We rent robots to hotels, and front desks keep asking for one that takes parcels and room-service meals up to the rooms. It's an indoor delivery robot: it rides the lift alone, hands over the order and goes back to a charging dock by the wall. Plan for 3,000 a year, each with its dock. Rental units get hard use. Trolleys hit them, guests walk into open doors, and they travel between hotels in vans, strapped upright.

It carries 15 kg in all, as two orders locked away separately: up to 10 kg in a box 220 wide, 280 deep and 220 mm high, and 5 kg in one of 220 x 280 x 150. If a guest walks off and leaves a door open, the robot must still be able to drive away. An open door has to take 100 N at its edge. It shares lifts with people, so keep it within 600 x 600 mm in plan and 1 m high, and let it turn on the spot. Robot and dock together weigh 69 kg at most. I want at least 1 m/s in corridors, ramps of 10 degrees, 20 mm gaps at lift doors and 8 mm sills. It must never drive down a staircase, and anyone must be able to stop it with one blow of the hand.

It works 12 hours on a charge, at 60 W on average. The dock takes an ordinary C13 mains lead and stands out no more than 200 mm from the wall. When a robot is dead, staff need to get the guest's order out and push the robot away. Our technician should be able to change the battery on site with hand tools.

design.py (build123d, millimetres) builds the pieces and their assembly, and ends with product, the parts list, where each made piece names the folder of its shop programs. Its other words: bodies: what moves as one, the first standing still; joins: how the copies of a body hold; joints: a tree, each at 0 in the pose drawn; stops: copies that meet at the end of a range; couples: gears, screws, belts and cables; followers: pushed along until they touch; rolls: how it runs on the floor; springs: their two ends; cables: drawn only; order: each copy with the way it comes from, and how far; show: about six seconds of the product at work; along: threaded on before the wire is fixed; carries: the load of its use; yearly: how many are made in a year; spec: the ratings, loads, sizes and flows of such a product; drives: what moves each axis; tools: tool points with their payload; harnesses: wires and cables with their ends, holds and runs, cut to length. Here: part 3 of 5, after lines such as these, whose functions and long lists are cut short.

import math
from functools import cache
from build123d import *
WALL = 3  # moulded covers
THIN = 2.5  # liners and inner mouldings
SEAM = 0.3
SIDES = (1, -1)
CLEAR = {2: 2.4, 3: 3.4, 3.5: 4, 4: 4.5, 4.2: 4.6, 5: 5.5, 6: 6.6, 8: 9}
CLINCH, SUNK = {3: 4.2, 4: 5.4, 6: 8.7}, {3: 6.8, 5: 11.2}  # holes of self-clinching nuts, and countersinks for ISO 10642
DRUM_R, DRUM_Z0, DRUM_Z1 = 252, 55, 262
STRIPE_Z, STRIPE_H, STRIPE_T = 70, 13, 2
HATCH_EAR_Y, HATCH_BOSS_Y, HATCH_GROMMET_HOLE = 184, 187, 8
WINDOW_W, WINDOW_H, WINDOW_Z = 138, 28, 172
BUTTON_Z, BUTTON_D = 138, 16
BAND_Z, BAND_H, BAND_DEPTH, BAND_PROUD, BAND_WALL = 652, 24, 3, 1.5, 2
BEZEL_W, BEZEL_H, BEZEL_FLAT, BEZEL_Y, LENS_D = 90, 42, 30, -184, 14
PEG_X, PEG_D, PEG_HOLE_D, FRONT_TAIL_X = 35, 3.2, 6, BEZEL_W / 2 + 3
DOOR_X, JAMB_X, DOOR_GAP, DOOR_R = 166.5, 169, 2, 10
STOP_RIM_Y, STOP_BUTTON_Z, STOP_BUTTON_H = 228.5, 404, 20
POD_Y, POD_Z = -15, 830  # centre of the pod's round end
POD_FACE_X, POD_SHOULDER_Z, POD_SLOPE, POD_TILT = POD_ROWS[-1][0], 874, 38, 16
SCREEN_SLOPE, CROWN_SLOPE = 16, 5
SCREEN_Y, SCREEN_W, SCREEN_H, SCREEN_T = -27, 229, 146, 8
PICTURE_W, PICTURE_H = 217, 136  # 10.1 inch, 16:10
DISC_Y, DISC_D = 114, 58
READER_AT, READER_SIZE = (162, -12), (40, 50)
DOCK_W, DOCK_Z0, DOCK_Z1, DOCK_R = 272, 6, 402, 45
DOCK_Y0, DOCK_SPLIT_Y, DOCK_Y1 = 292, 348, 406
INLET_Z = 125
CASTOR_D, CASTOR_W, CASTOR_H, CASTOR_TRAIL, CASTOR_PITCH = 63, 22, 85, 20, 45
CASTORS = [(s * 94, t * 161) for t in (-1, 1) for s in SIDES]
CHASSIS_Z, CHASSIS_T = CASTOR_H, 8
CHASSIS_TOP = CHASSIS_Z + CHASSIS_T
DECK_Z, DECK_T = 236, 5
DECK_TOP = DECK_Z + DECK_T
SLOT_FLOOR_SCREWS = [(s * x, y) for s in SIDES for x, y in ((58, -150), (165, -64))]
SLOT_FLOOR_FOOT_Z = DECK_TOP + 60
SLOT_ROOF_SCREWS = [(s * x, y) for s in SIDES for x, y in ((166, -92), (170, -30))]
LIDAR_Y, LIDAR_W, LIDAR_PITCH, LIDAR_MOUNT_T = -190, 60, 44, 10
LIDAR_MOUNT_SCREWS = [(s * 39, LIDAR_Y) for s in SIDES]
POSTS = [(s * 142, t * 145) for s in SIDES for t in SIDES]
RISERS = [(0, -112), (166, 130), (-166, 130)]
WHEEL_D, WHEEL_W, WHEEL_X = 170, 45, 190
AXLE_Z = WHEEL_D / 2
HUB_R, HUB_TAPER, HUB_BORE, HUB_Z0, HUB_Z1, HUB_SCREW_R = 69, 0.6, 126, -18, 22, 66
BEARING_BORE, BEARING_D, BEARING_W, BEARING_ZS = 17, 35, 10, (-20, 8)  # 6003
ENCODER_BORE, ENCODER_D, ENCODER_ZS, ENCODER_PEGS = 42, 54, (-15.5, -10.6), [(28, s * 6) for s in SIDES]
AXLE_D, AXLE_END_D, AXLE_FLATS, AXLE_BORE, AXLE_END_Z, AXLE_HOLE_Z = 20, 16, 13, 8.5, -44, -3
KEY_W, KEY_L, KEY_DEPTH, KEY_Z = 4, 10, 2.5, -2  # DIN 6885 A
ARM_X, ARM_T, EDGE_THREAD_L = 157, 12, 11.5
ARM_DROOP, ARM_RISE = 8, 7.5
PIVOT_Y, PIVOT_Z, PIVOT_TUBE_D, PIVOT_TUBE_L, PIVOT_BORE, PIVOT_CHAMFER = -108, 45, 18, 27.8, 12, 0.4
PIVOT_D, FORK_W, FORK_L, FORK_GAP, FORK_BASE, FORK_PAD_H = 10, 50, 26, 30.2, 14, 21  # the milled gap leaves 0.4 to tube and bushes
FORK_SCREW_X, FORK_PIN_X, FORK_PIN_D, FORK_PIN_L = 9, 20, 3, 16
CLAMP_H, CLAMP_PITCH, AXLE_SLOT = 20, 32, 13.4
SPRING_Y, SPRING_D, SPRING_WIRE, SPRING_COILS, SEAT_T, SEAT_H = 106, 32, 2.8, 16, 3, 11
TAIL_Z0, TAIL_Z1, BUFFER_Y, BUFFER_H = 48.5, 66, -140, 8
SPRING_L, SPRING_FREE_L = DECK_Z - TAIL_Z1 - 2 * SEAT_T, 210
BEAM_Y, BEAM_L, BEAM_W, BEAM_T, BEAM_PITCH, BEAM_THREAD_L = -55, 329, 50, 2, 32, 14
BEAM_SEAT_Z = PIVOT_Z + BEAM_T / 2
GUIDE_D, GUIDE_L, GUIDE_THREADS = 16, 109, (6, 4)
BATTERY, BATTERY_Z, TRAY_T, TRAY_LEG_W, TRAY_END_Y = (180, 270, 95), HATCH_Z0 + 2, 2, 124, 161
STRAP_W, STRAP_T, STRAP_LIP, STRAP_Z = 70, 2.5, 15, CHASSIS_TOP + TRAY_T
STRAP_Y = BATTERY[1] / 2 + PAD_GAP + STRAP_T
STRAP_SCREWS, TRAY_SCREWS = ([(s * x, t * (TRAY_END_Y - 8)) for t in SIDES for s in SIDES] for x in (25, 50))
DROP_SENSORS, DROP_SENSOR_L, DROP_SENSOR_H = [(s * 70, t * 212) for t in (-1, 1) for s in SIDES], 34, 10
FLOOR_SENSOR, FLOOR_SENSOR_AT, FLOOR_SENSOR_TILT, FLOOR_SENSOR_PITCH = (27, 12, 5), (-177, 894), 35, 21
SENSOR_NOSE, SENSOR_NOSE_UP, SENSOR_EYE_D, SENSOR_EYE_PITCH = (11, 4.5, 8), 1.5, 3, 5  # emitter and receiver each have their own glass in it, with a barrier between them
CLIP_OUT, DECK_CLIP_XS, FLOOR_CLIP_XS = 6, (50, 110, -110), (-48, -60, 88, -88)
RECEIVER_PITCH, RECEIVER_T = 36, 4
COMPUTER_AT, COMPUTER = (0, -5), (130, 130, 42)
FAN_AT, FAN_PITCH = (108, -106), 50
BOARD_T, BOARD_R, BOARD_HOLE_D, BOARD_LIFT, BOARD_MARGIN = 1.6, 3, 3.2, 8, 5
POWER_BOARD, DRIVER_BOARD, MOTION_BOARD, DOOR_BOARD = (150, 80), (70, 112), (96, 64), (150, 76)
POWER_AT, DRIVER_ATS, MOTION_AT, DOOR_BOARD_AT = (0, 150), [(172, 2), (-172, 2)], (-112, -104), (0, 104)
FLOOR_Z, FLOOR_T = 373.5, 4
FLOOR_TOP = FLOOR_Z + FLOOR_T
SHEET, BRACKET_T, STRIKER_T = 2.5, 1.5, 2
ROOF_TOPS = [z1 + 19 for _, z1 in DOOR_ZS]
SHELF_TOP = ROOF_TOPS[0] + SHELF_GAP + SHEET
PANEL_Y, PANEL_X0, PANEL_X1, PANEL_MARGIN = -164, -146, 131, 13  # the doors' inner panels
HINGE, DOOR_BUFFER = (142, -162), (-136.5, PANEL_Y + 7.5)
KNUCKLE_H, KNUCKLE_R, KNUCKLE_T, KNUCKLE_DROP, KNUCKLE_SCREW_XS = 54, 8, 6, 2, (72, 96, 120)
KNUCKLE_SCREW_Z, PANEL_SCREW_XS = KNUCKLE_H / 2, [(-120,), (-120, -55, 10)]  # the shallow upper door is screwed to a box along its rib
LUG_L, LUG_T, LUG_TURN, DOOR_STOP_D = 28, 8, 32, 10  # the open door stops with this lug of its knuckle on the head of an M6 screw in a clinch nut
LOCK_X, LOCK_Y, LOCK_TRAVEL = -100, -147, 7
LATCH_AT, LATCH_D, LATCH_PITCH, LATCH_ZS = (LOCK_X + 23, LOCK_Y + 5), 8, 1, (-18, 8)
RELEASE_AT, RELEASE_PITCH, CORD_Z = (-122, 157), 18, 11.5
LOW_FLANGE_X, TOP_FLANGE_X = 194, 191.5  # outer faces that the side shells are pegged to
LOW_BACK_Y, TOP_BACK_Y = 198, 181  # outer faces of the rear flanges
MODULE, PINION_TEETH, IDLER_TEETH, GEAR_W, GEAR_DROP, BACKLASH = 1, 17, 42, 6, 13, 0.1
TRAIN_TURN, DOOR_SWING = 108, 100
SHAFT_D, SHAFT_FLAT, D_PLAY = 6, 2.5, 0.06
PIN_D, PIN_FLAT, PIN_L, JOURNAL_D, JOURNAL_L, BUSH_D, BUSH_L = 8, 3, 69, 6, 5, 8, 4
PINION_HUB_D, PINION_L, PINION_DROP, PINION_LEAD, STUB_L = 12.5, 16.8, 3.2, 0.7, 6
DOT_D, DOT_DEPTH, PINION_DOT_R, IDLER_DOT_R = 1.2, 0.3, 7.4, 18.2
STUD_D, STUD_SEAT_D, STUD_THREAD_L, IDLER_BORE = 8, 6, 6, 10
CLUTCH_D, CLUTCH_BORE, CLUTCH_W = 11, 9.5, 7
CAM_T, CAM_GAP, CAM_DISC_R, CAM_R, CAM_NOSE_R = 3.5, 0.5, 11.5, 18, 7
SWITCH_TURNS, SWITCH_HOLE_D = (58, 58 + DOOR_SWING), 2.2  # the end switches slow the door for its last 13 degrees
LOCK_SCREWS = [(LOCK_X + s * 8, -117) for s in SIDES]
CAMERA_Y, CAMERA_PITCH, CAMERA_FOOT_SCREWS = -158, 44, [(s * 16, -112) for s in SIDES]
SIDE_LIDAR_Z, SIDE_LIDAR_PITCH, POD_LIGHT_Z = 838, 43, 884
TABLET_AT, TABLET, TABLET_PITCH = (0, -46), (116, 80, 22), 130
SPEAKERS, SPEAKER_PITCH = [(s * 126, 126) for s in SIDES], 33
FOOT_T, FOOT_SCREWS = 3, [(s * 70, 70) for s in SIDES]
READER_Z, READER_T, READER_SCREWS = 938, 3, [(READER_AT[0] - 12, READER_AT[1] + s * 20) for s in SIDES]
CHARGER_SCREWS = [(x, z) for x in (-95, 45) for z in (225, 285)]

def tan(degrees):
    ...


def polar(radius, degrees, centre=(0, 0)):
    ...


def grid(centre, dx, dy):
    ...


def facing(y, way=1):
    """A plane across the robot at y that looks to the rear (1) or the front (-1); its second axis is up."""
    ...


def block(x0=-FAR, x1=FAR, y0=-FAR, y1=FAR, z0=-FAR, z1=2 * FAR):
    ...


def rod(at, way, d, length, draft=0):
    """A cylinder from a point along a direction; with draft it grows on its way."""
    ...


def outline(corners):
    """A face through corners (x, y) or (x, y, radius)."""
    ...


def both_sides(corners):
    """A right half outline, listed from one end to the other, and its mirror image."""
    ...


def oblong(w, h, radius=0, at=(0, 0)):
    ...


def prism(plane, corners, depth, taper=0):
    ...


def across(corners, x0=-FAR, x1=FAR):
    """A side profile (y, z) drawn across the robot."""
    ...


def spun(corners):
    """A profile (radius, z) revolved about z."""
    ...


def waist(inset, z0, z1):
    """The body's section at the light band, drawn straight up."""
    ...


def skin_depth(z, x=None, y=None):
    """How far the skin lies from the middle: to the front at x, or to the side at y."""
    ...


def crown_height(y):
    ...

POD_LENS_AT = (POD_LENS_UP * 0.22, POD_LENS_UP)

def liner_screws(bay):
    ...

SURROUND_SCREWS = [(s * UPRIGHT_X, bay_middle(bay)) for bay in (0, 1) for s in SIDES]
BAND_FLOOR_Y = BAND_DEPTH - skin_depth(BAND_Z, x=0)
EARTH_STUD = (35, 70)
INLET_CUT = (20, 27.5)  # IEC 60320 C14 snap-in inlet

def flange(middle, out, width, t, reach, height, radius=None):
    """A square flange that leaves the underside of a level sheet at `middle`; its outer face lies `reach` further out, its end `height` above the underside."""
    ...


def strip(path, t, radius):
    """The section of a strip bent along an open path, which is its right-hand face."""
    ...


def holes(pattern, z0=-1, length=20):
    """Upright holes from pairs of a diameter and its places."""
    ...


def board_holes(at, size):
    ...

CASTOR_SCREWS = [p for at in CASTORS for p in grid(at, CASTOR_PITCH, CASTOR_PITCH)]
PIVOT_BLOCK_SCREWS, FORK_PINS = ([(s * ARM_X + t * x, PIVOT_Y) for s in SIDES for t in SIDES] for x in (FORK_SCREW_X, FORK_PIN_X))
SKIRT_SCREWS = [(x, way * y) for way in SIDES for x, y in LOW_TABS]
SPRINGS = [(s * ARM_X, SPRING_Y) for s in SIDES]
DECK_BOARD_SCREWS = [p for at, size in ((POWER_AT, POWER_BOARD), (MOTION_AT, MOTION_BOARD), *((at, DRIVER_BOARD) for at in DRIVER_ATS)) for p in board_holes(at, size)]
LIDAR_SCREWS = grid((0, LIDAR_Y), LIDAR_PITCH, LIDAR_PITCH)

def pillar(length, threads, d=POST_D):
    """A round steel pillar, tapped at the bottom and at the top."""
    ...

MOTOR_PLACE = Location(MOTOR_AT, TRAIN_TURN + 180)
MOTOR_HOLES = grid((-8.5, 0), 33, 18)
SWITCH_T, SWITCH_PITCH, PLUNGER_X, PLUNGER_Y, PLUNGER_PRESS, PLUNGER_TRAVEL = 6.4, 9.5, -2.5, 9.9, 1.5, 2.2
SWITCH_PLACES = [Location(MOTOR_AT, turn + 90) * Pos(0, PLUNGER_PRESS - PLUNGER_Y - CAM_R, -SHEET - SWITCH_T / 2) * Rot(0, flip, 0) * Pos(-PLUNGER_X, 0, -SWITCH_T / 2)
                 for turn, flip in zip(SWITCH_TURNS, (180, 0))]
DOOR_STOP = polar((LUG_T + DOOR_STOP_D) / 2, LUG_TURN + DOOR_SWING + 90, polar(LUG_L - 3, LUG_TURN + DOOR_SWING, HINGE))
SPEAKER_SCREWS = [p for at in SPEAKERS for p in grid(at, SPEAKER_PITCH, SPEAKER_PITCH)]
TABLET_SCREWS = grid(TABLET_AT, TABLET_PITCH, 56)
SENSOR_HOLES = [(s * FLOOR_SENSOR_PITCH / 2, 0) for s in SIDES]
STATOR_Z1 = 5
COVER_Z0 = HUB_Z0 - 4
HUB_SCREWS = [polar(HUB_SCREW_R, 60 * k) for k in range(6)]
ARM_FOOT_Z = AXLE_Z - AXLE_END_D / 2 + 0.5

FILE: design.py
def make_swing_arm():
    """It lies flat: x is the robot's y, and y its z. Its toe ends the droop on a buffer under the chassis, its belly takes the twist beam, and its tail the spring."""
    pivot = Vector(PIVOT_Y, PIVOT_Z)
    heel, toe = (tuple(pivot + (Vector(BUFFER_Y + s * 9, CHASSIS_Z - BUFFER_H) - pivot).rotate(Axis.Z, ARM_DROOP))[:2] for s in SIDES)
    low, high, end = PIVOT_Z - 19, PIVOT_Z + 17, SPRING_Y + 19
    belly = [(BEAM_Y - BEAM_W / 2 - 5, BEAM_SEAT_Z, 4), (BEAM_Y + BEAM_W / 2 + 2, BEAM_SEAT_Z, 2), (BEAM_Y + BEAM_W / 2 + 2, ARM_FOOT_Z, 3)]
    with BuildPart() as arm:
        with BuildSketch():
            add(outline([(PIVOT_Y - 12, low, 14), (PIVOT_Y + 16, low, 14), *belly, (32, ARM_FOOT_Z, 10), (62, TAIL_Z0, 15), (end, TAIL_Z0, 2), (end, TAIL_Z1, 2),
                         (80, TAIL_Z1, 10), (28, 114, 25), (-28, 114, 25), (PIVOT_Y + 16, high, 10), (PIVOT_Y - 18, high, 6), (*heel, 2), (*toe, 2), (toe[0], high - 4, 6)]))
            with BuildLine():  # the axle's seat, open below
                crown = AXLE_Z + math.sqrt(AXLE_END_D ** 2 - AXLE_SLOT ** 2) / 2
                half = AXLE_SLOT / 2
                Polyline((-half, crown), (-half, 60), (half, 60), (half, crown))
                ThreePointArc((half, crown), (0, AXLE_Z + AXLE_END_D / 2), (-half, crown))
            make_face(mode=Mode.SUBTRACT)
            with Locations((PIVOT_Y, PIVOT_Z)):
                Circle(PIVOT_TUBE_D / 2 + 0.15, mode=Mode.SUBTRACT)
        extrude(amount=ARM_T)
        add([rod((s * CLAMP_PITCH / 2, ARM_FOOT_Z, ARM_T / 2), (0, 1, 0), 6, EDGE_THREAD_L) for s in SIDES] + [rod((SPRING_Y, TAIL_Z1, ARM_T / 2), (0, -1, 0), 6, EDGE_THREAD_L)], mode=Mode.SUBTRACT)
        add([rod((BEAM_Y + s * BEAM_PITCH / 2, BEAM_SEAT_Z, ARM_T / 2), (0, 1, 0), 6, BEAM_THREAD_L) for s in SIDES], mode=Mode.SUBTRACT)
    return arm.part


def make_twist_beam():
    with BuildPart() as beam:
        with BuildSketch():
            RectangleRounded(BEAM_L, BEAM_W, 3)
            with GridLocations(2 * ARM_X, BEAM_PITCH, 2, 2):
                Circle(CLEAR[6] / 2, mode=Mode.SUBTRACT)
        extrude(amount=BEAM_T)
    return beam.part


def make_pivot_tube():
    with BuildPart() as tube:
        Cylinder(PIVOT_TUBE_D / 2, PIVOT_TUBE_L)
        Hole(PIVOT_BORE / 2)  # H7 for the bushes, reamed after welding
        chamfer(tube.edges().filter_by(GeomType.CIRCLE), PIVOT_CHAMFER)
    return tube.part


FORK_DROP = CHASSIS_Z - PIVOT_Z
FORK_FOOT = -FORK_DROP - 11
FORK_PIN_DEPTH = FORK_PIN_L - CHASSIS_T + 1


def fork_section(stock=0):
    """Each cheek has a pad round the pivot, which is extruded with stock and then milled."""
    pad, cheek, top = FORK_GAP / 2 - stock, FORK_GAP / 2 + 1, FORK_FOOT + FORK_PAD_H
    return both_sides([(FORK_W / 2, 0), (FORK_W / 2, FORK_FOOT + 2), (FORK_W / 2 - 2, FORK_FOOT), (cheek, FORK_FOOT), (pad, FORK_FOOT + 2 + 2 * stock), (pad, top - 2 * stock),
                       (cheek, top + 2), (cheek, -FORK_BASE - 1), (cheek - 1, -FORK_BASE)])


def make_pivot_block():
    """A fork that hangs under the chassis and holds the pivot screw's shoulder in both cheeks. y is up."""
    with BuildPart() as part:
        with BuildSketch():
            add(outline(fork_section()))
        extrude(amount=FORK_L / 2, both=True)
        add(rod((-FORK_W / 2, -FORK_DROP, 0), (1, 0, 0), PIVOT_D, FORK_W), mode=Mode.SUBTRACT)  # H7, reamed in line
        for s in SIDES:
            add([rod((s * FORK_SCREW_X, 0, 0), (0, -1, 0), 8, FORK_BASE), rod((s * FORK_PIN_X, 0, 0), (0, -1, 0), FORK_PIN_D, FORK_PIN_DEPTH)], mode=Mode.SUBTRACT)
    return part.part


def make_axle_clamp():
    with BuildPart() as clamp:
        with BuildSketch():
            RectangleRounded(CLAMP_PITCH + 16, CLAMP_H, 2, align=(Align.CENTER, Align.MAX))
        extrude(amount=ARM_T)
        add([rod((s * CLAMP_PITCH / 2, 0, ARM_T / 2), (0, -1, 0), CLEAR[6], CLAMP_H) for s in SIDES], mode=Mode.SUBTRACT)
    return clamp.part


SPIGOT_R, SEAT_R = SPRING_D / 2 - SPRING_WIRE - 0.7, SPRING_D / 2 + 1
SEAT_PROFILE = [(SEAT_R, 0), (SEAT_R, SEAT_T), (SPIGOT_R, SEAT_T), (SPIGOT_R, SEAT_H - 4), (SPIGOT_R - 1.5, SEAT_H)]


def make_spring_seat():
    with BuildPart() as seat:
        add(spun([(CLEAR[6] / 2, 0), *SEAT_PROFILE, (CLEAR[6] / 2, SEAT_H)]))
    return seat.part


def make_spring_guide():
    return pillar(GUIDE_L, GUIDE_THREADS, GUIDE_D)


def make_spring():
    with BuildPart() as spring:
        Cylinder(SPRING_D / 2, SPRING_L, align=(Align.CENTER, Align.CENTER, Align.MIN))
        Hole(SPRING_D / 2 - SPRING_WIRE)
    return spring.part


# ================================================================ door drive
def gear_face(teeth):
    """Involute teeth of 20 degrees, one of them on +x."""
    pitch = MODULE * teeth / 2
    base, root, tip = pitch * math.cos(math.radians(20)), pitch - 1.25 * MODULE, pitch + MODULE

    def half_angle(r):
        roll = math.acos(min(base / r, 1))
        return math.degrees((math.pi * MODULE - BACKLASH) / (4 * pitch) + tan(20) - math.radians(20) - math.tan(roll) + roll)

    start = max(base, root)
    radii, step = (start, (start + tip) / 2, tip), 360 / teeth
    with BuildLine() as tooth:
        for s in SIDES:
            ThreePointArc(*[polar(r, s * half_angle(r)) for r in radii])
            if root < base:
                Line(polar(root, s * half_angle(start)), polar(start, s * half_angle(start)))
        ThreePointArc(*[polar(tip, s * half_angle(tip)) for s in (-1, 0, 1)])
        ThreePointArc(polar(root, half_angle(start)), polar(root - 0.1, step / 2), polar(root, step - half_angle(start)))
    return Face(Wire([edge.rotate(Axis.Z, k * step) for k in range(teeth) for edge in tooth.edges()]))


def d_face(d, flat, play):
    """The section of a shaft with its flat on +x."""
    with BuildSketch() as face:
        Circle((d + play) / 2)
        with Locations((flat + play / 2 + 2, 0)):
            Rectangle(4, 8, mode=Mode.SUBTRACT)
    return face.sketch

def timing_dot(at, z, way):
    return rod((*at, z), (0, 0, way), DOT_D, DOT_DEPTH, -45)


def make_door_pinion():
    """It hangs under the roof on its stub, in mesh, and the upper hinge pin slides into its hub from below."""
    play = D_PLAY + 0.02  # with room for the quench
    with BuildPart() as pinion:
        with BuildSketch():
            add(gear_face(PINION_TEETH))
        extrude(amount=GEAR_DROP - PINION_DROP)
        add(rod((0, 0, 0), (0, 0, 1), PINION_HUB_D, PINION_L))
        with BuildSketch():
            add(d_face(PIN_D, PIN_FLAT, play))
        extrude(amount=PINION_L, mode=Mode.SUBTRACT)
        with BuildSketch(Plane.XY.offset(PINION_L)):  # lead-in, which ends in a flat of 0.15 on the punch
            add(d_face(PIN_D, PIN_FLAT, play + 2 * (PINION_LEAD + 0.15)))
        extrude(amount=-PINION_LEAD, taper=45, mode=Mode.SUBTRACT)
        add(timing_dot((PINION_DOT_R, 0), GEAR_DROP - PINION_DROP, -1), mode=Mode.SUBTRACT)
    return pinion.part


CAM_DROP = SHEET + CAM_GAP
MOTOR_PINION_L, SLEEVE_FLANGE_T = GEAR_DROP - CAM_DROP, 2


def make_motor_pinion():
    """With the cam of the end switches, which so keeps step with the door when the clutch slips."""
    with BuildPart() as pinion:
        with BuildSketch():
            Circle(CAM_DISC_R)
            with Locations(Location((0, 0), TRAIN_TURN + 180 - SWITCH_TURNS[0]) * Pos((CAM_R - CAM_NOSE_R) / 2, 0)):
                SlotCenterToCenter(CAM_R - CAM_NOSE_R, 2 * CAM_NOSE_R)
        extrude(amount=CAM_T)
        with BuildSketch():
            add(gear_face(PINION_TEETH))
        extrude(amount=MOTOR_PINION_L)
        Hole(CLUTCH_D / 2)
        add(timing_dot((PINION_DOT_R, 0), MOTOR_PINION_L, -1), mode=Mode.SUBTRACT)
    return pinion.part


def make_clutch_sleeve():
    """It slides onto the motor's shaft: the flat drives it, and retaining compound keeps it there."""
    length = SLEEVE_FLANGE_T + MOTOR_PINION_L - 0.5
    with BuildPart() as sleeve:
        add([rod((0, 0, 0), (0, 0, 1), 13.5, SLEEVE_FLANGE_T), rod((0, 0, 0), (0, 0, 1), CLUTCH_BORE, length)])
        with BuildSketch():
            add(d_face(SHAFT_D, SHAFT_FLAT, D_PLAY))
        extrude(amount=length, mode=Mode.SUBTRACT)
    return sleeve.part


IDLER_L = GEAR_DROP - SHEET - 0.2


def make_idler():
    with BuildPart() as idler:
        with BuildSketch():
            add(gear_face(IDLER_TEETH))
        extrude(amount=GEAR_W)
        add(rod((0, 0, 0), (0, 0, 1), 15, IDLER_L))
        Hole(IDLER_BORE / 2)
        add([timing_dot(polar(s * IDLER_DOT_R, -180 / IDLER_TEETH), 0, 1) for s in SIDES], mode=Mode.SUBTRACT)
    return idler.part


STUD_PROFILE = [(5.5, -2.6), (5.5, -1.1), *[(STUD_D / 2 - 0.02, z) for z in (-1.1, GEAR_DROP - SHEET)], *[(STUD_SEAT_D / 2 - 0.03, GEAR_DROP - z) for z in (SHEET, 0.6)],
                (STUD_SEAT_D / 2 - 0.3, GEAR_DROP - 0.3)]


def make_idler_stud():
    with BuildPart() as stud:
        add(spun([(0, STUD_PROFILE[0][1]), *STUD_PROFILE, (0, STUD_PROFILE[-1][1])]))
        add(rod((0, 0, STUD_PROFILE[-1][1]), (0, 0, -1), 3, STUD_THREAD_L), mode=Mode.SUBTRACT)
    return stud.part


JOURNAL_R = JOURNAL_D / 2 - 0.03
PIN_PROFILE = [(JOURNAL_R - 0.8, -JOURNAL_L), (JOURNAL_R, 0.8 - JOURNAL_L), (JOURNAL_R, 0), (PIN_D / 2 - 0.4, 0), (PIN_D / 2, 1), (PIN_D / 2, PIN_L - 2), (PIN_FLAT - 0.4, PIN_L)]
STUB_TOP = PINION_DROP + 1.1  # 0.1 above the bush's flange
STUB_PROFILE = [(PIN_D / 2, -STUB_L), (PIN_D / 2, 0), (JOURNAL_R, 0), (JOURNAL_R, STUB_TOP - 0.3), (JOURNAL_R - 0.3, STUB_TOP)]
SET_SCREW_L = KNUCKLE_R - PIN_FLAT


def make_hinge_pin():
    """The lower one turns with its journal in the floor's bush; the upper one finds the pinion with its cone.
    With its set screw loose it slides back into the knuckle, and the door comes off."""
    with BuildPart() as pin:
        add(spun([(0, -JOURNAL_L), *PIN_PROFILE, (0, PIN_L)]))
        add(block(PIN_FLAT), mode=Mode.SUBTRACT)
    return pin.part


def make_pinion_stub():
    """The door's upper journal; a screw and a washer keep it in the roof's bush."""
    with BuildPart() as stub:
        add(spun([(0, -STUB_L), *STUB_PROFILE, (0, STUB_TOP)]))
        add([block(PIN_FLAT), rod((0, 0, STUB_TOP), (0, 0, -1), 3, STUD_THREAD_L)], mode=Mode.SUBTRACT)
    return stub.part


def knuckle_face():
    y0 = PANEL_Y - HINGE[1]
    with BuildSketch() as face:
        Circle(KNUCKLE_R)
        add(outline(oblong(LUG_L, LUG_T, 1, (LUG_L / 2, 0))), rotation=LUG_TURN)
        add(outline([(0, y0), (0, y0 + KNUCKLE_T), (KNUCKLE_SCREW_XS[0] - HINGE[0] - 6, y0 + KNUCKLE_T, 1), (KNUCKLE_SCREW_XS[0] - HINGE[0] - 6, y0, 1)]))
        fillet([v for v in face.vertices() if abs(v.center().length - KNUCKLE_R) < 0.01 and abs(v.Y) > 0.01], 2)
    return face.sketch


def make_knuckle():
    with BuildPart() as knuckle:
        with BuildSketch():
            add(knuckle_face())
            add(d_face(PIN_D, PIN_FLAT, D_PLAY), rotation=TRAIN_TURN, mode=Mode.SUBTRACT)
        extrude(amount=KNUCKLE_H)
        add([rod((x - HINGE[0], -5, KNUCKLE_SCREW_Z), (0, 1, 0), CLEAR[4.2], 10) for x in KNUCKLE_SCREW_XS], mode=Mode.SUBTRACT)
        add(rod((0, 0, KNUCKLE_SCREW_Z), (*polar(1, TRAIN_TURN), 0), 3, KNUCKLE_R), mode=Mode.SUBTRACT)  # M3 set screw on the pin's flat
    return knuckle.part


STRIKER_DROP = 3.5  # its underside below the door's top edge


def make_striker():
    screw_z = STRIKER_DROP - KNUCKLE_DROP - KNUCKLE_H + KNUCKLE_SCREW_Z
    with BuildPart() as striker:
        with BuildSketch():
            wing = LATCH_AT[0] - LOCK_X + 5.5  # under the latch sensor
            add(outline([(-15, -8), (wing, -8, 2), (wing, 9, 1), (-15, 9, 4)]))
            RectangleRounded(11, 9.4, 1, mode=Mode.SUBTRACT)
        extrude(amount=STRIKER_T)
        add(flange((0, -8, 0), (0, -1, 0), 30, STRIKER_T, LOCK_Y - 8 - PANEL_Y, screw_z - 7))
        add([rod((s * 8, PANEL_Y - LOCK_Y, screw_z), (0, 1, 0), CLEAR[3.5] + 0.2, 2) for s in SIDES], mode=Mode.SUBTRACT)
    return striker.part


# ================================================================ boards
def bare_board(size):
    with BuildPart() as board:
        with BuildSketch():
            RectangleRounded(*size, BOARD_R)
            with Locations(*board_holes((0, 0), size)):
                Circle(BOARD_HOLE_D / 2, mode=Mode.SUBTRACT)
        extrude(amount=BOARD_T)
    return board.part


def make_power_board():
    return bare_board(POWER_BOARD)


def make_wheel_driver():
    return bare_board(DRIVER_BOARD)


def make_motion_board():
    return bare_board(MOTION_BOARD)


def make_door_board():
    return bare_board(DOOR_BOARD)


# ================================================================ bought parts
UP = (Align.CENTER, Align.CENTER, Align.MIN)


def turned(corners):
    with BuildPart() as part:
        add(spun(corners))
    return part.part


def ring(bore, d, z0, z1):
    return turned([(bore / 2, z0), (d / 2, z0), (d / 2, z1), (bore / 2, z1)])


def make_screw(standard, d, length):
    """Origin under the head, shank toward -z."""
    head, high = {"ISO7380": ({3: 5.7, 4: 7.6, 5: 9.5, 6: 10.5, 8: 14}.get(d), 0.55 * d), "ISO4762": (1.5 * d + 1, d), "ISO7045": (2 * d, 0.8 * d),
                  "TAPPING": {3.5: (6.6, 2.9), 4.2: (8, 3.5)}.get(d), "ISO10642": (2.24 * d, 0)}[standard]
    tip = [(0.1 * d, -length), (d / 2, 0.8 * d - length)] if standard == "TAPPING" else [(0.38 * d, -length), (d / 2, 0.12 * d - length)]
    crown = [(d / 2, 0), (head / 2, 0), (head / 2, 0.15 * high), (0.42 * head, 0.62 * high), (0.24 * head, high)] if high else [(d / 2, (d - head) / 2), (head / 2, 0)]
    if standard == "ISO4762":
        crown = [(d / 2, 0), (head / 2, 0), (head / 2, high, 0.1 * d)]
    with BuildPart() as screw:
        add(spun([(0, -length), *tip, *crown, (0, high)]))
        with BuildSketch(Plane.XY.offset(high)):
            if standard in ("ISO7380", "ISO4762", "ISO10642"):
                RegularPolygon(0.31 * d, 6, major_radius=False)
            else:
                Rectangle(0.45 * head, 0.2 * d)
                Rectangle(0.2 * d, 0.45 * head)
        extrude(amount=-0.35 * d, mode=Mode.SUBTRACT)
    return screw.part


def make_set_screw():
    with BuildPart() as screw:
        add(spun([(0, 0), (1.5, 0), (1.5, 0.5 - SET_SCREW_L), (1, -SET_SCREW_L), (0, -SET_SCREW_L)]))
        with BuildSketch():
            RegularPolygon(0.75, 6, major_radius=False)
        extrude(amount=-2, mode=Mode.SUBTRACT)
    return screw.part


def make_standoff(d, flats, length, stud=0):
    """Hexagonal, standing on z = 0, tapped at the top; below it has a stud or a second thread."""
    with BuildPart() as part:
        with BuildSketch():
            RegularPolygon(flats / 2, 6, major_radius=False)
        extrude(amount=length)
        depth = min(2.5 * d, length - 1.5)
        add(rod((0, 0, length), (0, 0, -1), d, depth), mode=Mode.SUBTRACT)
        add(rod((0, 0, -stud), (0, 0, 1), d, stud or depth), mode=Mode.ADD if stud else Mode.SUBTRACT)
    return part.part


def make_slot_nut():
    """Its sprung ball bears on the floor of the slot, so that it stays where it is put."""
    with BuildPart() as nut:
        add(across(both_sides([(4, -3.1), (5, -2.1), (5, 0), (2.9, 0), (2.9, 1.3)]), -4, 8))
        Hole(2)
        with Locations((5.2, 0, -2.8)):
            Sphere(1.5)
    return nut.part


def make_nut(d, flats, high):
    with BuildPart() as nut:
        with BuildSketch():
            RegularPolygon(flats / 2, 6, major_radius=False)
            Circle(d / 2, mode=Mode.SUBTRACT)
        extrude(amount=high)
    return nut.part


def make_clinch_nut(d):
    body, high = {3: (6.3, 1.5), 4: (7.9, 2), 6: (11, 4)}[d]
    return turned([(d / 2, -0.9), (CLINCH[d] / 2, -0.9), (CLINCH[d] / 2, 0), (body / 2, 0), (body / 2, high), (d / 2, high)])


def make_clinch_stud(d, length):
    return turned([(0, 0), (d / 2, 0), (d / 2, length - 0.12 * d), (0.38 * d, length), (0, length)])


def make_shell_peg():
    with BuildPart() as screw:
        add(spun([(0, -5), (1.6, -5), (2, -4.6), (2, 0), (2.5, 0), (2.5, 4), (4.5, 4), (4.5, 8, 0.5), (0, 8)]))
        with BuildSketch(Plane.XY.offset(8)):
            RegularPolygon(1.25, 6, major_radius=False)
        extrude(amount=-2.5, mode=Mode.SUBTRACT)
    return screw.part


def make_bush(bore, d, length, flange_d):
    """The flange's underside lies on z = 0; it is 0.08 tight in its H7 seat."""
    return turned([(bore / 2 + 0.02, 1 - length), (d / 2 - 0.3, 1 - length), (d / 2 + 0.04, 1.5 - length), (d / 2 + 0.04, 0), (flange_d / 2, 0), (flange_d / 2, 1), (bore / 2 + 0.02, 1)])


def make_pivot_screw():
    with BuildPart() as screw:
        add(spun([(0, -13), (3.2, -13), (4, -12.2), (4, -2.8), (3.1, -2.8), (3.1, 0), (PIVOT_D / 2 - 0.01, 0), (PIVOT_D / 2 - 0.01, FORK_W), (8, FORK_W), (8, FORK_W + 7, 0.8), (0, FORK_W + 7)]))
        with BuildSketch(Plane.XY.offset(FORK_W + 7)):
            RegularPolygon(2.5, 6, major_radius=False)
        extrude(amount=-4, mode=Mode.SUBTRACT)
    return screw.part


def make_buffer(height):
    return turned([(0, -8), (2, -8), (2, 0), (7.5, 0), (7, height, 2), (0, height)])


def make_fork_pin():
    r = FORK_PIN_D / 2 + 0.02
    return turned([(0.9, 0), (r - 0.3, 0), (r, 0.6), (r, FORK_PIN_L - 0.6), (r - 0.3, FORK_PIN_L), (0.9, FORK_PIN_L)])


RACEWAY = [(11.4, 3), (10.5, 4), (10.5, 6), (11.4, 7)]


def make_bearing_inner():
    return turned([(BEARING_BORE / 2, 0), (RACEWAY[0][0], 0), *RACEWAY, (RACEWAY[0][0], BEARING_W), (BEARING_BORE / 2, BEARING_W)])


def make_bearing_outer():
    balls = [(r + 0.05, z) for r, z in reversed(RACEWAY)]
    return turned([(balls[0][0], 0.3), (14.6, 0.3), (14.6, 0), (BEARING_D / 2, 0), (BEARING_D / 2, BEARING_W), (14.6, BEARING_W), (14.6, 9.7), (balls[0][0], 9.7), *balls])


def make_ball_stud():
    """Its collar stands on z = 0, its thread points down."""
    with BuildPart() as stud:
        add(spun([(0, -10), (0.6, -10), (1.75, -8), (1.75, 0), (2, 0), (2, 7.2), (2.8, 8.2, 1), (2.8, 9.6, 1), (1.2, 12), (0, 12)]))
        with BuildSketch():
            RegularPolygon(3.5, 6, major_radius=False)
        extrude(amount=1.5)
    return stud.part


def make_stud_grommet():
    """Its tapered nose is pushed through the panel, and the ball stud then keeps it spread."""
    r = HATCH_GROMMET_HOLE / 2
    return turned([(2, -1.5, 1), (r + 2, -1.5, 1), (r + 2, 0), (r, 0), (r, WALL), (r + 0.6, WALL), (r + 0.6, WALL + 0.5), (r - 0.5, WALL + 1.5), (2, WALL + 1.5, 1)])


def make_edge_clip(t):
    """It is pushed onto the edge y = 0 of a plate, and holds a tied cable off it."""
    with BuildPart() as clip:
        add(across(oblong(CLIP_OUT + 8, t + 2.4, 0.8, (CLIP_OUT / 2 - 4, t / 2)), -5, 5))
        add([block(y1=0, z0=0.02, z1=t - 0.02), block(y0=CLIP_OUT - 3.5, y1=CLIP_OUT - 1.5, z0=0, z1=t)], mode=Mode.SUBTRACT)
    return clip.part


def make_axle_bung():
    return turned([(2.2, -2), (6, -2, 0.8), (6, 0), (AXLE_BORE / 2 + 0.15, 0), (AXLE_BORE / 2 + 0.15, 7), (3.6, 8), (2.2, 8)])


def make_grommet(hole, t, wall=2):
    r, bore, lip = hole / 2, hole / 2 - wall, hole / 2 + wall + 0.5
    return turned([(bore, -1.5, 1), (lip, -1.5, 1), (lip, 0), (r, 0), (r, t), (lip, t), (lip, t + 1.5, 1), (bore, t + 1.5, 1)])


def make_castor_plate():
    with BuildPart() as plate:
        with BuildSketch():
            RectangleRounded(58, 58, 5)
            with GridLocations(CASTOR_PITCH, CASTOR_PITCH, 2, 2):
                Circle(3.2, mode=Mode.SUBTRACT)
        extrude(amount=-2)
        add(spun([(0, -2), (14.4, -2), (18.4, -5.9), (4, -5.9), (4, -12.1), (5.8, -12.1), (3.6, -14), (0, -14)]))  # upper race and king pin
    return plate.part


CASTOR_AXLE = (-CASTOR_TRAIL, 0, CASTOR_D / 2 - CASTOR_H)


def make_castor_fork():
    x, _, z = CASTOR_AXLE
    with BuildPart() as fork:
        add(across(strip(both_sides([(15.5, z - 10), (15.5, -10)]), 2, 3), -40, 40))
        add(prism(Plane.XZ.offset(-20), [(20, -10), (-20, -10), (x - 9, z - 8, 6), (x + 5, z - 8, 6), (20, -18)], 40), mode=Mode.INTERSECT)
        add(spun([(0, -10), (20, -10), (18.4, -6), (0, -6)]))  # lower race
        add(rod((0, 0, -20), (0, 0, 1), 8.2, 20), mode=Mode.SUBTRACT)
        add([rod((x, -16, z), (0, 1, 0), 6, 32), *[rod((x, s * 15.5, z), (0, s, 0), 10, 1.2) for s in SIDES]])  # riveted axle
    return fork.part


def make_castor_wheel():
    half = CASTOR_W / 2
    side = [(3.1, 13.3), (7.5, 13.3), (7.5, 5), (21, 5), (22, half), (CASTOR_D / 2, half, 4)]
    return turned(side + [(c[0], -c[1], *c[2:]) for c in reversed(side)])


def make_stator():
    with BuildPart() as stator:
        add(spun([(AXLE_D / 2, -9), (15, -9), (15, -2), (33, -2), (33, -10), (57, -10), (57, 10), (33, 10), (33, 2), (15, 2), (15, STATOR_Z1), (AXLE_D / 2, STATOR_Z1)]))
        with PolarLocations(47, 27):  # slots, and a coil on each tooth
            Box(22, 2, 22, mode=Mode.SUBTRACT)
        with PolarLocations(46, 27, start_angle=180 / 27):
            Box(16, 6.4, 27)
        add([block(-KEY_W / 2, KEY_W / 2, -AXLE_D / 2 - 1.8, 0), block(-4, 4, 0, 24, z1=AXLE_HOLE_Z + 4)], mode=Mode.SUBTRACT)  # keyway, and the way for the leads
        add(holes([(3, ENCODER_PEGS)], -2, 4), mode=Mode.SUBTRACT)
    return stator.part


def make_magnet_ring():
    with BuildPart() as rotor:
        add(ring(HUB_BORE - 6, HUB_BORE - 0.06, -11, 11))
        with PolarLocations(58.9, 30):
            Box(2.6, 10.5, 20)
    return rotor.part


def make_encoder_head():
    with BuildPart() as head:
        add(block(19, 31, -9, 9, -9, -7.4))
        add([rod((x, y, -7.4), (0, 0, 1), d, length) for x, y in ENCODER_PEGS for d, length in ((5, 5.4), (2.95, 9))])
        add(block(22, 27, -2.5, 2.5, -10, -9))
    return head.part


def make_key():
    with BuildPart() as key:
        with BuildSketch(Plane.XZ.offset(AXLE_D / 2 - KEY_DEPTH)):
            with Locations((0, KEY_Z)):
                SlotOverall(KEY_L, KEY_W, rotation=90)
        extrude(amount=KEY_W)
    return key.part


def make_door_motor():
    """Mounting face on z = 0, the motor toward -x."""
    with BuildPart() as motor:
        add(prism(Plane.XY, oblong(46, 32, 3, (-8.5, 0)), -25))
        add([rod((0, 0, 0), (0, 0, 1), 10, 0.8), rod((-31.5, 0, -12.5), (-1, 0, 0), 24.4, 31), rod((-62.5, 0, -12.5), (-1, 0, 0), 9.8, 2.4)])
        add([block(-70.5, -62.5, s * 7.75, s * 8.25, -13.9, -11.1) for s in SIDES])
        add([rod((0, 0, -22), (0, 0, 1), SHAFT_D + 0.1, 25), *holes([(3, MOTOR_HOLES)], -5)], mode=Mode.SUBTRACT)
    return motor.part


def make_door_motor_shaft():
    with BuildPart() as shaft:
        add(spun([(0, -21.9), (SHAFT_D / 2, -21.9), (SHAFT_D / 2, 13.6), (SHAFT_D / 2 - 0.4, 14), (0, 14)]))
        add(block(SHAFT_FLAT, z0=3), mode=Mode.SUBTRACT)
    return shaft.part


def make_end_switch():
    with BuildPart() as switch:
        add(block(-9.9, 9.9, -2.9, 7.3, 0, SWITCH_T))
        add([block(x - 0.25, x + 0.25, -9.3, -2.9, 1.6, 4.8) for x in (-8, 0.8, 8)])
        add([*holes([(2.35, [(s * SWITCH_PITCH / 2, 0) for s in SIDES])]), rod((PLUNGER_X, 2.5, SWITCH_T / 2), (0, 1, 0), 2.1, 5)], mode=Mode.SUBTRACT)
    return switch.part


def make_switch_plunger():
    with BuildPart() as plunger:
        add(rod((PLUNGER_X, PLUNGER_Y, SWITCH_T / 2), (0, -1, 0), 2, 5.2))
        fillet(plunger.faces().sort_by(Axis.Y)[-1].edges(), 0.8)
    return plunger.part


def make_lock():
    """Origin on the bolt's axis, level with the underside of its foot."""
    with BuildPart() as lock:
        add(prism(Plane.XY.offset(-13.5), oblong(26, 16, 1.5), 24))
        add(prism(Plane.XY, oblong(26, 30, 1.5, (0, 21)), 2))
        add(block(-3, 3, -2.5, 8, 10, CORD_Z + 2.2))  # the release cord turns in this guide, and leaves to the rear
        add(across([(-1, 6), (1, 6), (1, CORD_Z - 1, 3), (9, CORD_Z - 1), (9, CORD_Z + 1), (-1, CORD_Z + 1, 4)], -1, 1), mode=Mode.SUBTRACT)
        add([block(-3.6, 3.6, -3.6, 3.6, -14, LOCK_TRAVEL), block(-5, 5, -5, 5, -1.5, LOCK_TRAVEL)], mode=Mode.SUBTRACT)
        add(holes([(CLEAR[3], [(x - LOCK_X, y - LOCK_Y) for x, y in LOCK_SCREWS])]), mode=Mode.SUBTRACT)
    return lock.part


def make_lock_bolt():
    with BuildPart() as bolt:
        add(across([(-3.5, 0), (-3.5, -19.5), (2.5, -24), (3.5, -24), (3.5, 0)], -3.5, 3.5))
        add(block(-4.8, 4.8, -4.8, 4.8, -1.5, 0))
    return bolt.part


def make_release_holder():
    with BuildPart() as holder:
        add([prism(Plane.XY, oblong(RELEASE_PITCH + 8, 10, 2), 2), prism(Plane.XY, oblong(9, 14, 1), CORD_Z + 5)])
        add([rod((0, -7, CORD_Z), (0, 1, 0), 2, 14), rod((0, -5, CORD_Z), (0, 1, 0), 5.1, 14)], mode=Mode.SUBTRACT)
        add(holes([(CLEAR[3], [(s * RELEASE_PITCH / 2, 0) for s in SIDES])]), mode=Mode.SUBTRACT)
    return holder.part


def make_release_knob():
    return turned([(0, -5), (2.5, -5), (2.5, 7), (4, 7), (4, 13), (7, 14), (7, 18, 1.5), (0, 18)])


def make_latch_sensor():
    with BuildPart() as sensor:
        add(rod((0, 0, LATCH_ZS[0]), (0, 0, 1), LATCH_D, LATCH_ZS[1] - LATCH_ZS[0]))
        with BuildSketch():
            RegularPolygon(6.5, 6, major_radius=False)
        extrude(amount=3)
    return sensor.part


def make_floor_sensor():
    with BuildPart() as sensor:
        add(prism(Plane.XY, oblong(*FLOOR_SENSOR[:2], 2), FLOOR_SENSOR[2]))
        add(prism(Plane.XY.offset(FLOOR_SENSOR[2]), oblong(*SENSOR_NOSE[:2], 1.5, (0, SENSOR_NOSE_UP)), SENSOR_NOSE[2]))
        eyes = holes([(SENSOR_EYE_D, [(s * SENSOR_EYE_PITCH / 2, SENSOR_NOSE_UP) for s in SIDES])], FLOOR_SENSOR[2] + SENSOR_NOSE[2] - 0.3)
        add(eyes + holes([(2, SENSOR_HOLES)]), mode=Mode.SUBTRACT)
    return sensor.part


def make_card_reader():
    with BuildPart() as reader:
        add(prism(Plane.XY, oblong(*READER_SIZE, 3), -READER_T))
        add(holes([(CLEAR[3.5], [(x - READER_AT[0], y - READER_AT[1]) for x, y in READER_SCREWS])], -READER_T), mode=Mode.SUBTRACT)
    return reader.part


MICROPHONE_R = DISC_D / 2 - 4


def make_microphones():
    return turned([(0, -5), (MICROPHONE_R, -5), (MICROPHONE_R, 0), (0, 0)])


def cased(size, radius, sockets=()):
    """A box that stands on z = 0, with sockets (x, side, z, width, height) in its front (-1) and rear (1) faces."""
    with BuildPart() as case:
        add(prism(Plane.XY, oblong(*size[:2], radius), size[2]))
        for x, side, z, w, h in sockets:
            add(block(x - w / 2, x + w / 2, side * size[1] / 2, side * (size[1] / 2 - 13), z - h / 2, z + h / 2), mode=Mode.SUBTRACT)
    return case.part


BATTERY_SOCKET, BATTERY_DATA_SOCKET = (52, 1, 62, 16, 8), (72, 1, 80, 8, 4.6)  # XT60 and JST PH
RJ45 = (11.9, 6.9)
COMPUTER_SOCKETS = {"lidar": (42, -1, 24, *RJ45), "motion": (-42, -1, 24, 8, 4.6), "tablet": (44, 1, 24, *RJ45), "camera": (-44, 1, 24, 12.5, 5), "supply": (0, 1, 24, 8, 8.6)}
TABLET_SOCKETS = {"network": (42, 1, 11, *RJ45), "left": (22, 1, 11, 6, 4.6), "screen": (0, 1, 11, 9, 3.2), "right": (-22, 1, 11, 6, 4.6), "supply": (-42, 1, 11, 7.5, 6)}
TABLET_SIDE_SOCKETS = {"reader": (TABLET[0] / 2, -2, 15), "microphones": (TABLET[0] / 2, 16, 15)}


def make_battery():
    with BuildPart() as battery:
        add(cased(BATTERY, 8, [BATTERY_SOCKET, BATTERY_DATA_SOCKET]))
        add(prism(facing(BATTERY[1] / 2), oblong(26, 12, 3, (56, 62)), 8))  # cap of its blade fuse
    return battery.part


def make_computer():
    with BuildPart() as computer:
        add(cased(COMPUTER, 6, COMPUTER_SOCKETS.values()))
        with Locations((0, 0, COMPUTER[2])):
            with GridLocations(8, 0, 14, 1):
                Box(5, COMPUTER[1], 14, mode=Mode.SUBTRACT)  # cooling fins
        add(holes([(4, grid((0, 0), 100, 100))], 0, 7), mode=Mode.SUBTRACT)  # VESA 100
    return computer.part


def make_interface_computer():
    with BuildPart() as computer:
        add(cased(TABLET, 4, TABLET_SOCKETS.values()))
        add(prism(Plane.XY, oblong(TABLET_PITCH + 10, 68, 4), 2))
        add(holes([(CLEAR[4], grid((0, 0), TABLET_PITCH, 56))]), mode=Mode.SUBTRACT)
        add([block(x - 7, x, y - 6, y + 6, z - 2.3, z + 2.3) for x, y, z in TABLET_SIDE_SOCKETS.values()], mode=Mode.SUBTRACT)
        for s in SIDES:  # aerials for wireless LAN and 4G
            add([rod((s * 12, -TABLET[1] / 2, 14), (0, -1, 0), 7, 12), rod((s * 7, -TABLET[1] / 2 - 12, 14), (s, 0, 0), 9, 55)])
    return computer.part


LIDAR_BODY_H = 60
LIDAR_SOCKETS = {"network": (18, 1, 16, *RJ45), "supply": (-18, 1, 40, 7.5, 6)}


def make_main_lidar():
    with BuildPart() as lidar:
        add(cased((LIDAR_W, LIDAR_W, LIDAR_BODY_H), 6, LIDAR_SOCKETS.values()))
        add(spun([(0, LIDAR_BODY_H), (LIDAR_W / 2 - 0.2, LIDAR_BODY_H), (LIDAR_W / 2 - 0.2, 86, 2), (0, 86)]))
        add(holes([(3, grid((0, 0), LIDAR_PITCH, LIDAR_PITCH))], 0, 8), mode=Mode.SUBTRACT)
    return lidar.part


def make_side_lidar():
    with BuildPart() as lidar:
        add(prism(Plane.XY, oblong(55.5, 55.5, 6), 28))
        add(spun([(0, 28), (27, 28), (27, 51, 2), (0, 51)]))
        add([*holes([(3, grid((0, 0), SIDE_LIDAR_PITCH, SIDE_LIDAR_PITCH))], 0, 5), block(-3.5, 3.5, -3.5, 3.5, 0, 4)], mode=Mode.SUBTRACT)
    return lidar.part


def make_camera():
    """Origin in the middle of its back; it looks toward -y."""
    with BuildPart() as camera:
        add(prism(facing(0, -1), oblong(60, 16, 4), 13))
        add([rod((x, -13, 0), (0, -1, 0), d, length) for x, d, length in ((0, 11, 9), (-20, 8, 2), (20, 8, 2))])
        add([rod((s * CAMERA_PITCH / 2, 0, -2), (0, -1, 0), 3, 6) for s in SIDES], mode=Mode.SUBTRACT)
    return camera.part


def make_screen_frame():
    """The glass lies under z = 0."""
    with BuildPart() as frame:
        add(prism(Plane.XY, oblong(SCREEN_W, SCREEN_H, 4), -2))
        add(prism(Plane.XY, oblong(SCREEN_W - 6, SCREEN_H - 7, 2), 0.05 - SCREEN_T))
        add(block(-40, 40, 0, 30, -SCREEN_T - 6, -2))
        add(prism(Plane.XY, oblong(PICTURE_W + 2.4, PICTURE_H + 2.4), -1), mode=Mode.SUBTRACT)
    return frame.part


def make_screen():
    with BuildPart() as screen:
        Box(PICTURE_W, PICTURE_H, 1, align=(Align.CENTER, Align.CENTER, Align.MAX))
    return screen.part


def make_speaker():
    with BuildPart() as speaker:
        add(prism(Plane.XY, oblong(40, 40, 3), 2))
        add(spun([(0, 0), (18, 0), (12, -8), (15, -8), (15, -18), (0, -18)]))
        add([spun([(0, 2), (17, 2), (6, -3), (0, -1)]), *holes([(3.2, grid((0, 0), SPEAKER_PITCH, SPEAKER_PITCH))])], mode=Mode.SUBTRACT)
    return speaker.part


def make_fan():
    with BuildPart() as fan:
        add(prism(Plane.XY, oblong(60, 60, 4), 15))
        add(holes([(57, [(0, 0)]), (CLEAR[4], grid((0, 0), FAN_PITCH, FAN_PITCH))]), mode=Mode.SUBTRACT)
        Cylinder(13, 14, align=UP)
        with PolarLocations(20.5, 4, start_angle=45):
            Box(18, 3, 2, align=UP)
        with Locations((0, 0, 8.5)):
            with PolarLocations(19, 7):
                Box(15, 12, 1, rotation=(40, 0, 0))
    return fan.part


def make_drop_sensor():
    with BuildPart() as sensor:
        add(rod((0, 0, DROP_SENSOR_H), (0, 0, -1), 12, DROP_SENSOR_L))
        with BuildSketch():
            RegularPolygon(8.5, 6, major_radius=False)
        extrude(amount=4)
    return sensor.part


def make_dock_receiver():
    with BuildPart() as receiver:
        add(prism(facing(0), oblong(RECEIVER_PITCH + 10, 16, 3), RECEIVER_T))
        add(prism(facing(0), oblong(26, 16, 2), 14))
        add([rod((s * RECEIVER_PITCH / 2, 0, 0), (0, 1, 0), CLEAR[3], RECEIVER_T) for s in SIDES] + [block(-5, 5, 5.7, 10.3, 3)], mode=Mode.SUBTRACT)
    return receiver.part


BEACON_L = 20


def make_dock_beacon():
    return turned([(0, -BEACON_L), (BUTTON_D / 2, -BEACON_L), (BUTTON_D / 2, 0), (10, 0), (10, 3, 2), (0, 3)])


BUMPER_TAIL_Y = DRUM_R - 7


def make_bumper_strip():
    with BuildPart() as bumper:
        add(spun(oblong(STRIPE_T, STRIPE_H, 0, (DRUM_R + STRIPE_T / 2 + 0.03, 0))))
        add(block(y0=SEAM), mode=Mode.INTERSECT)
        add(rod((0, BUMPER_TAIL_Y, 0), (0, 1, 0), 5, 8))
    return bumper.part


def band_lamps(region, tail, way):
    """A flexible light strip in the groove of the band, about z = 0, with the socket at its back."""
    with BuildPart() as lamps:
        add(waist(BAND_DEPTH - 1.8, -5, 5))
        add(waist(BAND_DEPTH - 0.05, -6, 6), mode=Mode.SUBTRACT)
        add(region, mode=Mode.INTERSECT)
        add(rod(tail, way, 4, 6))
    return lamps.part


SIDE_TAIL = (skin_depth(BAND_Z, y=0) - BAND_DEPTH - 5, 0, 0)
FRONT_TAIL = (FRONT_TAIL_X, BAND_FLOOR_Y + 5, 0)


def make_side_light():
    return band_lamps(block(JAMB_X + 1), SIDE_TAIL, (1, 0, 0))


def make_front_light():
    return band_lamps(block(BEZEL_W / 2 + 0.5, JAMB_X - 3, y1=0), FRONT_TAIL, (0, -1, 0))


def make_light_bar(tail):
    """Four lamps on a short strip that is stuck on at z = 0; it has a socket behind it, or a lead at its edge."""
    with BuildPart() as bar:
        Box(50, 12, 1.6, align=UP)
        with GridLocations(12, 0, 4, 1):
            Box(5, 5, 3.2, align=UP)
        add(rod((0, 0, -4), (0, 0, 1), 4, 4) if tail else block(-3, 3, 4, 9, 0, 4))
    return bar.part


def make_button_body(flange_d, depth):
    """A 16 mm panel switch: panel face on z = 0, body below."""
    return turned([(0, -depth), (BUTTON_D / 2, -depth), (BUTTON_D / 2, 0), (flange_d / 2, 0), (flange_d / 2, 1.5, 0.5), (5.55, 1.5), (5.55, -2), (6.5, -2), (6.5, -6), (0, -6)])


def make_power_button():
    return turned([(0, -3), (6.3, -3), (6.3, -2), (5.5, -2), (5.5, 2, 0.5), (0, 2)])


def make_stop_button():
    return turned([(0, -3), (6.3, -3), (6.3, -2), (5.5, -2), (5.5, 10), (14.5, 10), (14.5, 19, 4), (0, 20)])


def make_charger():
    """It lies against z = 0 with two flanges."""
    with BuildPart() as charger:
        add(prism(Plane.XY, oblong(124, 80, 3), 42))
        add(prism(Plane.XY, oblong(152, 76, 3), 2.5))
        add(holes([(CLEAR[3.5], grid((0, 0), 140, 60))]), mode=Mode.SUBTRACT)
    return charger.part


def make_inlet():
    """IEC 60320 C14: the flange's back lies on z = 0."""
    with BuildPart() as inlet:
        add(prism(Plane.XY, oblong(31, 24, 2), 3))
        add(prism(Plane.XY, oblong(INLET_CUT[1] - 0.2, INLET_CUT[0] - 0.2, 2), -16))
        add([block(s * 13, s * 15, -4, 4, -8, -WALL - 0.25) for s in SIDES])
        add([block(x - 2.4, x + 2.4, y - 0.4, y + 0.4, -24, -16) for x, y in ((-7, -3), (7, -3), (0, 4))])
        add(prism(Plane.XY.offset(3), oblong(24.4, 16.4, 2), -17), mode=Mode.SUBTRACT)
    return inlet.part


PLUG_L = 46


def make_mains_plug():
    with BuildPart() as plug:
        add(prism(Plane.XY.offset(3), oblong(24.4, 16.4, 2), -16))
        add(prism(Plane.XY.offset(3), oblong(34, 22, 5), 26, 8))
        add(rod((0, 0, PLUG_L), (0, 0, -1), 9, 18, 5))
    return plug.part


# ================================================================ places
X, Y, Z = Vector(1, 0, 0), Vector(0, 1, 0), Vector(0, 0, 1)


def aim(at, way):
    """Puts a piece's origin at a point, with its z along a direction."""
    return Plane(at, z_dir=way).location


def above(places, z):
    return [Pos(x, y, z) for x, y in places]


def below(places, z):
    return [Location((x, y, z), (180, 0, 0)) for x, y in places]


FLAT_WAY = Vector(polar(1, TRAIN_TURN))
WHEELS = [Location((s * WHEEL_X, 0, AXLE_Z), (0, s * 90, 0)) for s in SIDES]
CASTOR_PLACES = [Location((x, y, CASTOR_H), (0, 0, -90)) for x, y in CASTORS]

MOTORS = [Pos(0, 0, top) * MOTOR_PLACE * Rot(180, 0, 0) for top in ROOF_TOPS]
PINION_TOPS = [Location((*HINGE, top - PINION_DROP), (0, 0, TRAIN_TURN)) for top in ROOF_TOPS]
SWITCHES = [Pos(0, 0, top) * place for top in ROOF_TOPS for place in SWITCH_PLACES]
BAND_PLACES = [Location((0, 0, BAND_Z), (0, turn, 0)) for turn in (0, 180)]
POD_LENSES = [Location((s * POD_FACE_X, POD_Y, POD_SHOULDER_Z)) * Rot(POD_TILT, 0, 0) * Rot(0, -s * POD_SLOPE, 0) * Plane((0, 0, 0), s * Y, s * X).location
              * Pos(s * POD_LENS_AT[0], POD_LENS_AT[1] + 1.15 * tan(POD_SLOPE), -1.15) for s in SIDES]
SIDE_FACES = [Plane((s * TOP_FLANGE_X, POD_Y, 0), s * Y, s * X).location for s in SIDES]
BOARD_Z, DOOR_BOARD_Z = DECK_TOP + BOARD_LIFT, ROOF_TOPS[1] + BOARD_LIFT
DOOR_BOARD_SCREWS = board_holes(DOOR_BOARD_AT, DOOR_BOARD)
LIDAR_Z = DECK_TOP + LIDAR_MOUNT_T
STOP_PLACE, POWER_PLACE = aim((0, LOW_BACK_Y + THIN, STOP_BUTTON_Z), Y), aim((0, DRUM_R - 0.5, BUTTON_Z), Y)
INLET_PLACE = Plane((DOCK_W / 2, DOCK_SPLIT_Y, INLET_Z), Z, X).location
CHARGER_PLACE = Plane((sum(x for x, _ in CHARGER_SCREWS) / 4, DOCK_Y1 - 15, sum(z for _, z in CHARGER_SCREWS) / 4), X, -Y).location
SLOT_NUTS = [p for bay in (0, 1) for p in liner_screws(bay) + SURROUND_SCREWS[2 * bay:2 * bay + 2]]
# in middle plate, top plate, shelf and cargo floor
CLINCHED = {3: (LOCK_SCREWS, LOCK_SCREWS + SPEAKER_SCREWS + DOOR_BOARD_SCREWS), 4: (CAMERA_FOOT_SCREWS, TABLET_SCREWS, [DOOR_BUFFER]), 6: ([], [], [DOOR_STOP], [DOOR_STOP])}
CLINCH_ZS = [top - SHEET for top in (*ROOF_TOPS, SHELF_TOP)] + [FLOOR_Z]
CLINCH_NUTS = {d: [p for places, z in zip(plates, CLINCH_ZS) for p in below(places, z)] for d, plates in CLINCHED.items()}
RECEIVER_STUDS = [aim((s * RECEIVER_PITCH / 2, STRAP_Y - STRAP_T, WINDOW_Z), Y) for s in SIDES]
EARTH_PLACE, BEACON_PLACE = aim((EARTH_STUD[0], DOCK_Y1 + FOOT_T, EARTH_STUD[1]), -Y), aim((0, DOCK_Y0, WINDOW_Z), -Y)
WASHER_T, EARTH_NUT_H, EARTH_RING_T, EARTH_WASHER_T = 0.8, 3.2, 0.8, 0.5
MICROPHONE_PLACE = Location((0, DISC_Y, crown_height(DISC_Y) - WALL - 0.03), (-CROWN_SLOPE, 0, 0))
PIVOT_ENDS = [aim((s * (ARM_X + FORK_W / 2), PIVOT_Y, PIVOT_Z), -s * X) for s in SIDES]

SCREW_KINDS = {
    "Tapping screw": ("TAPPING", 3.5, 13), "Screw M2x12": ("ISO7045", 2, 12), "Screw M3x6": ("ISO7380", 3, 6), "Screw M3x10": ("ISO7380", 3, 10), "Screw M3x16": ("ISO7380", 3, 16),
    "Screw M4x8": ("ISO7380", 4, 8), "Screw M4x10": ("ISO7380", 4, 10), "Screw M4x16": ("ISO7380", 4, 16), "Screw M4x20": ("ISO7380", 4, 20), "Screw M5x10": ("ISO7380", 5, 10),
    "Screw M5x12": ("ISO7380", 5, 12), "Screw M6x10": ("ISO7380", 6, 10), "Screw M6x20": ("ISO7380", 6, 20), "Screw M6x30": ("ISO7380", 6, 30),
    "Screw M8x20": ("ISO7380", 8, 20), "Sunk screw M3x6": ("ISO10642", 3, 6), "Sunk screw M5x16": ("ISO10642", 5, 16),
    "Screw M2x5": ("ISO7045", 2, 5), "Cap screw M4x10": ("ISO4762", 4, 10), "Cap screw M6x10": ("ISO4762", 6, 10), "Screw M6x12": ("ISO7380", 6, 12), "Long tapping screw": ("TAPPING", 4.2, 19),
}
FIXINGS = {  # what is fixed: the screw, and its places; metric screws and studs have a nylon locking patch
    "castors": ("Screw M6x10", below(CASTOR_SCREWS, CASTOR_H - 2)),
    **{f"pivot block {k}": ("Screw M8x20", above(PIVOT_BLOCK_SCREWS[2 * k - 2:2 * k], CHASSIS_TOP)) for k in (1, 2)},
    "posts": ("Screw M8x20", below(POSTS, CHASSIS_Z)),
    "deck": ("Screw M8x20", above(POSTS, DECK_TOP)),
    "risers": ("Screw M8x20", below(RISERS, DECK_Z)),
    "tray": ("Screw M5x10", above(TRAY_SCREWS, STRAP_Z)),
    **{f"strap {k}": ("Screw M5x12", above(STRAP_SCREWS[2 * k - 2:2 * k], STRAP_Z + STRAP_T)) for k in (1, 2)},
    **{f"hub {k}": ("Screw M3x10", [wheel * p for p in below(HUB_SCREWS, COVER_Z0)]) for k, wheel in enumerate(WHEELS, 1)},
    **{f"clamp {k}": ("Screw M6x30", below([(s * ARM_X, t * CLAMP_PITCH / 2) for t in SIDES], AXLE_Z - AXLE_END_D / 2 - CLAMP_H)) for k, s in enumerate(SIDES, 1)},
    **{f"beam {k}": ("Screw M6x12", below([(s * ARM_X, BEAM_Y + t * BEAM_PITCH / 2) for t in SIDES], BEAM_SEAT_Z - BEAM_T)) for k, s in enumerate(SIDES, 1)},
    **{f"seat {k}": ("Screw M6x20", above([at], TAIL_Z1 + SEAT_H)) for k, at in enumerate(SPRINGS, 1)},
    "guides": ("Screw M6x30", above(SPRINGS, DECK_TOP)),
    "computer": ("Screw M4x10", below(grid(COMPUTER_AT, 100, 100), DECK_Z)),
    "deck boards": ("Screw M3x6", above(DECK_BOARD_SCREWS, BOARD_Z + BOARD_T)),
    "fan": ("Screw M4x20", above(grid(FAN_AT, FAN_PITCH, FAN_PITCH), DECK_TOP + 15)),
    "lidar": ("Screw M3x16", below(LIDAR_SCREWS, DECK_TOP)),
    "lidar mount": ("Screw M4x16", above(LIDAR_MOUNT_SCREWS, LIDAR_Z)),
    "slot posts": ("Screw M4x10", below(SLOT_FLOOR_SCREWS, DECK_Z)),
    "slot floor": ("Screw M4x10", above(SLOT_FLOOR_SCREWS, SLOT_FLOOR_FOOT_Z + WALL)),
    "skirt": ("Screw M5x12", below(SKIRT_SCREWS, CHASSIS_Z - 2 * WALL)),
    "slot roof": ("Tapping screw", above(SLOT_ROOF_SCREWS, FLOOR_TOP)),
    "cargo floor": ("Sunk screw M5x16", above(RISERS, FLOOR_TOP)),
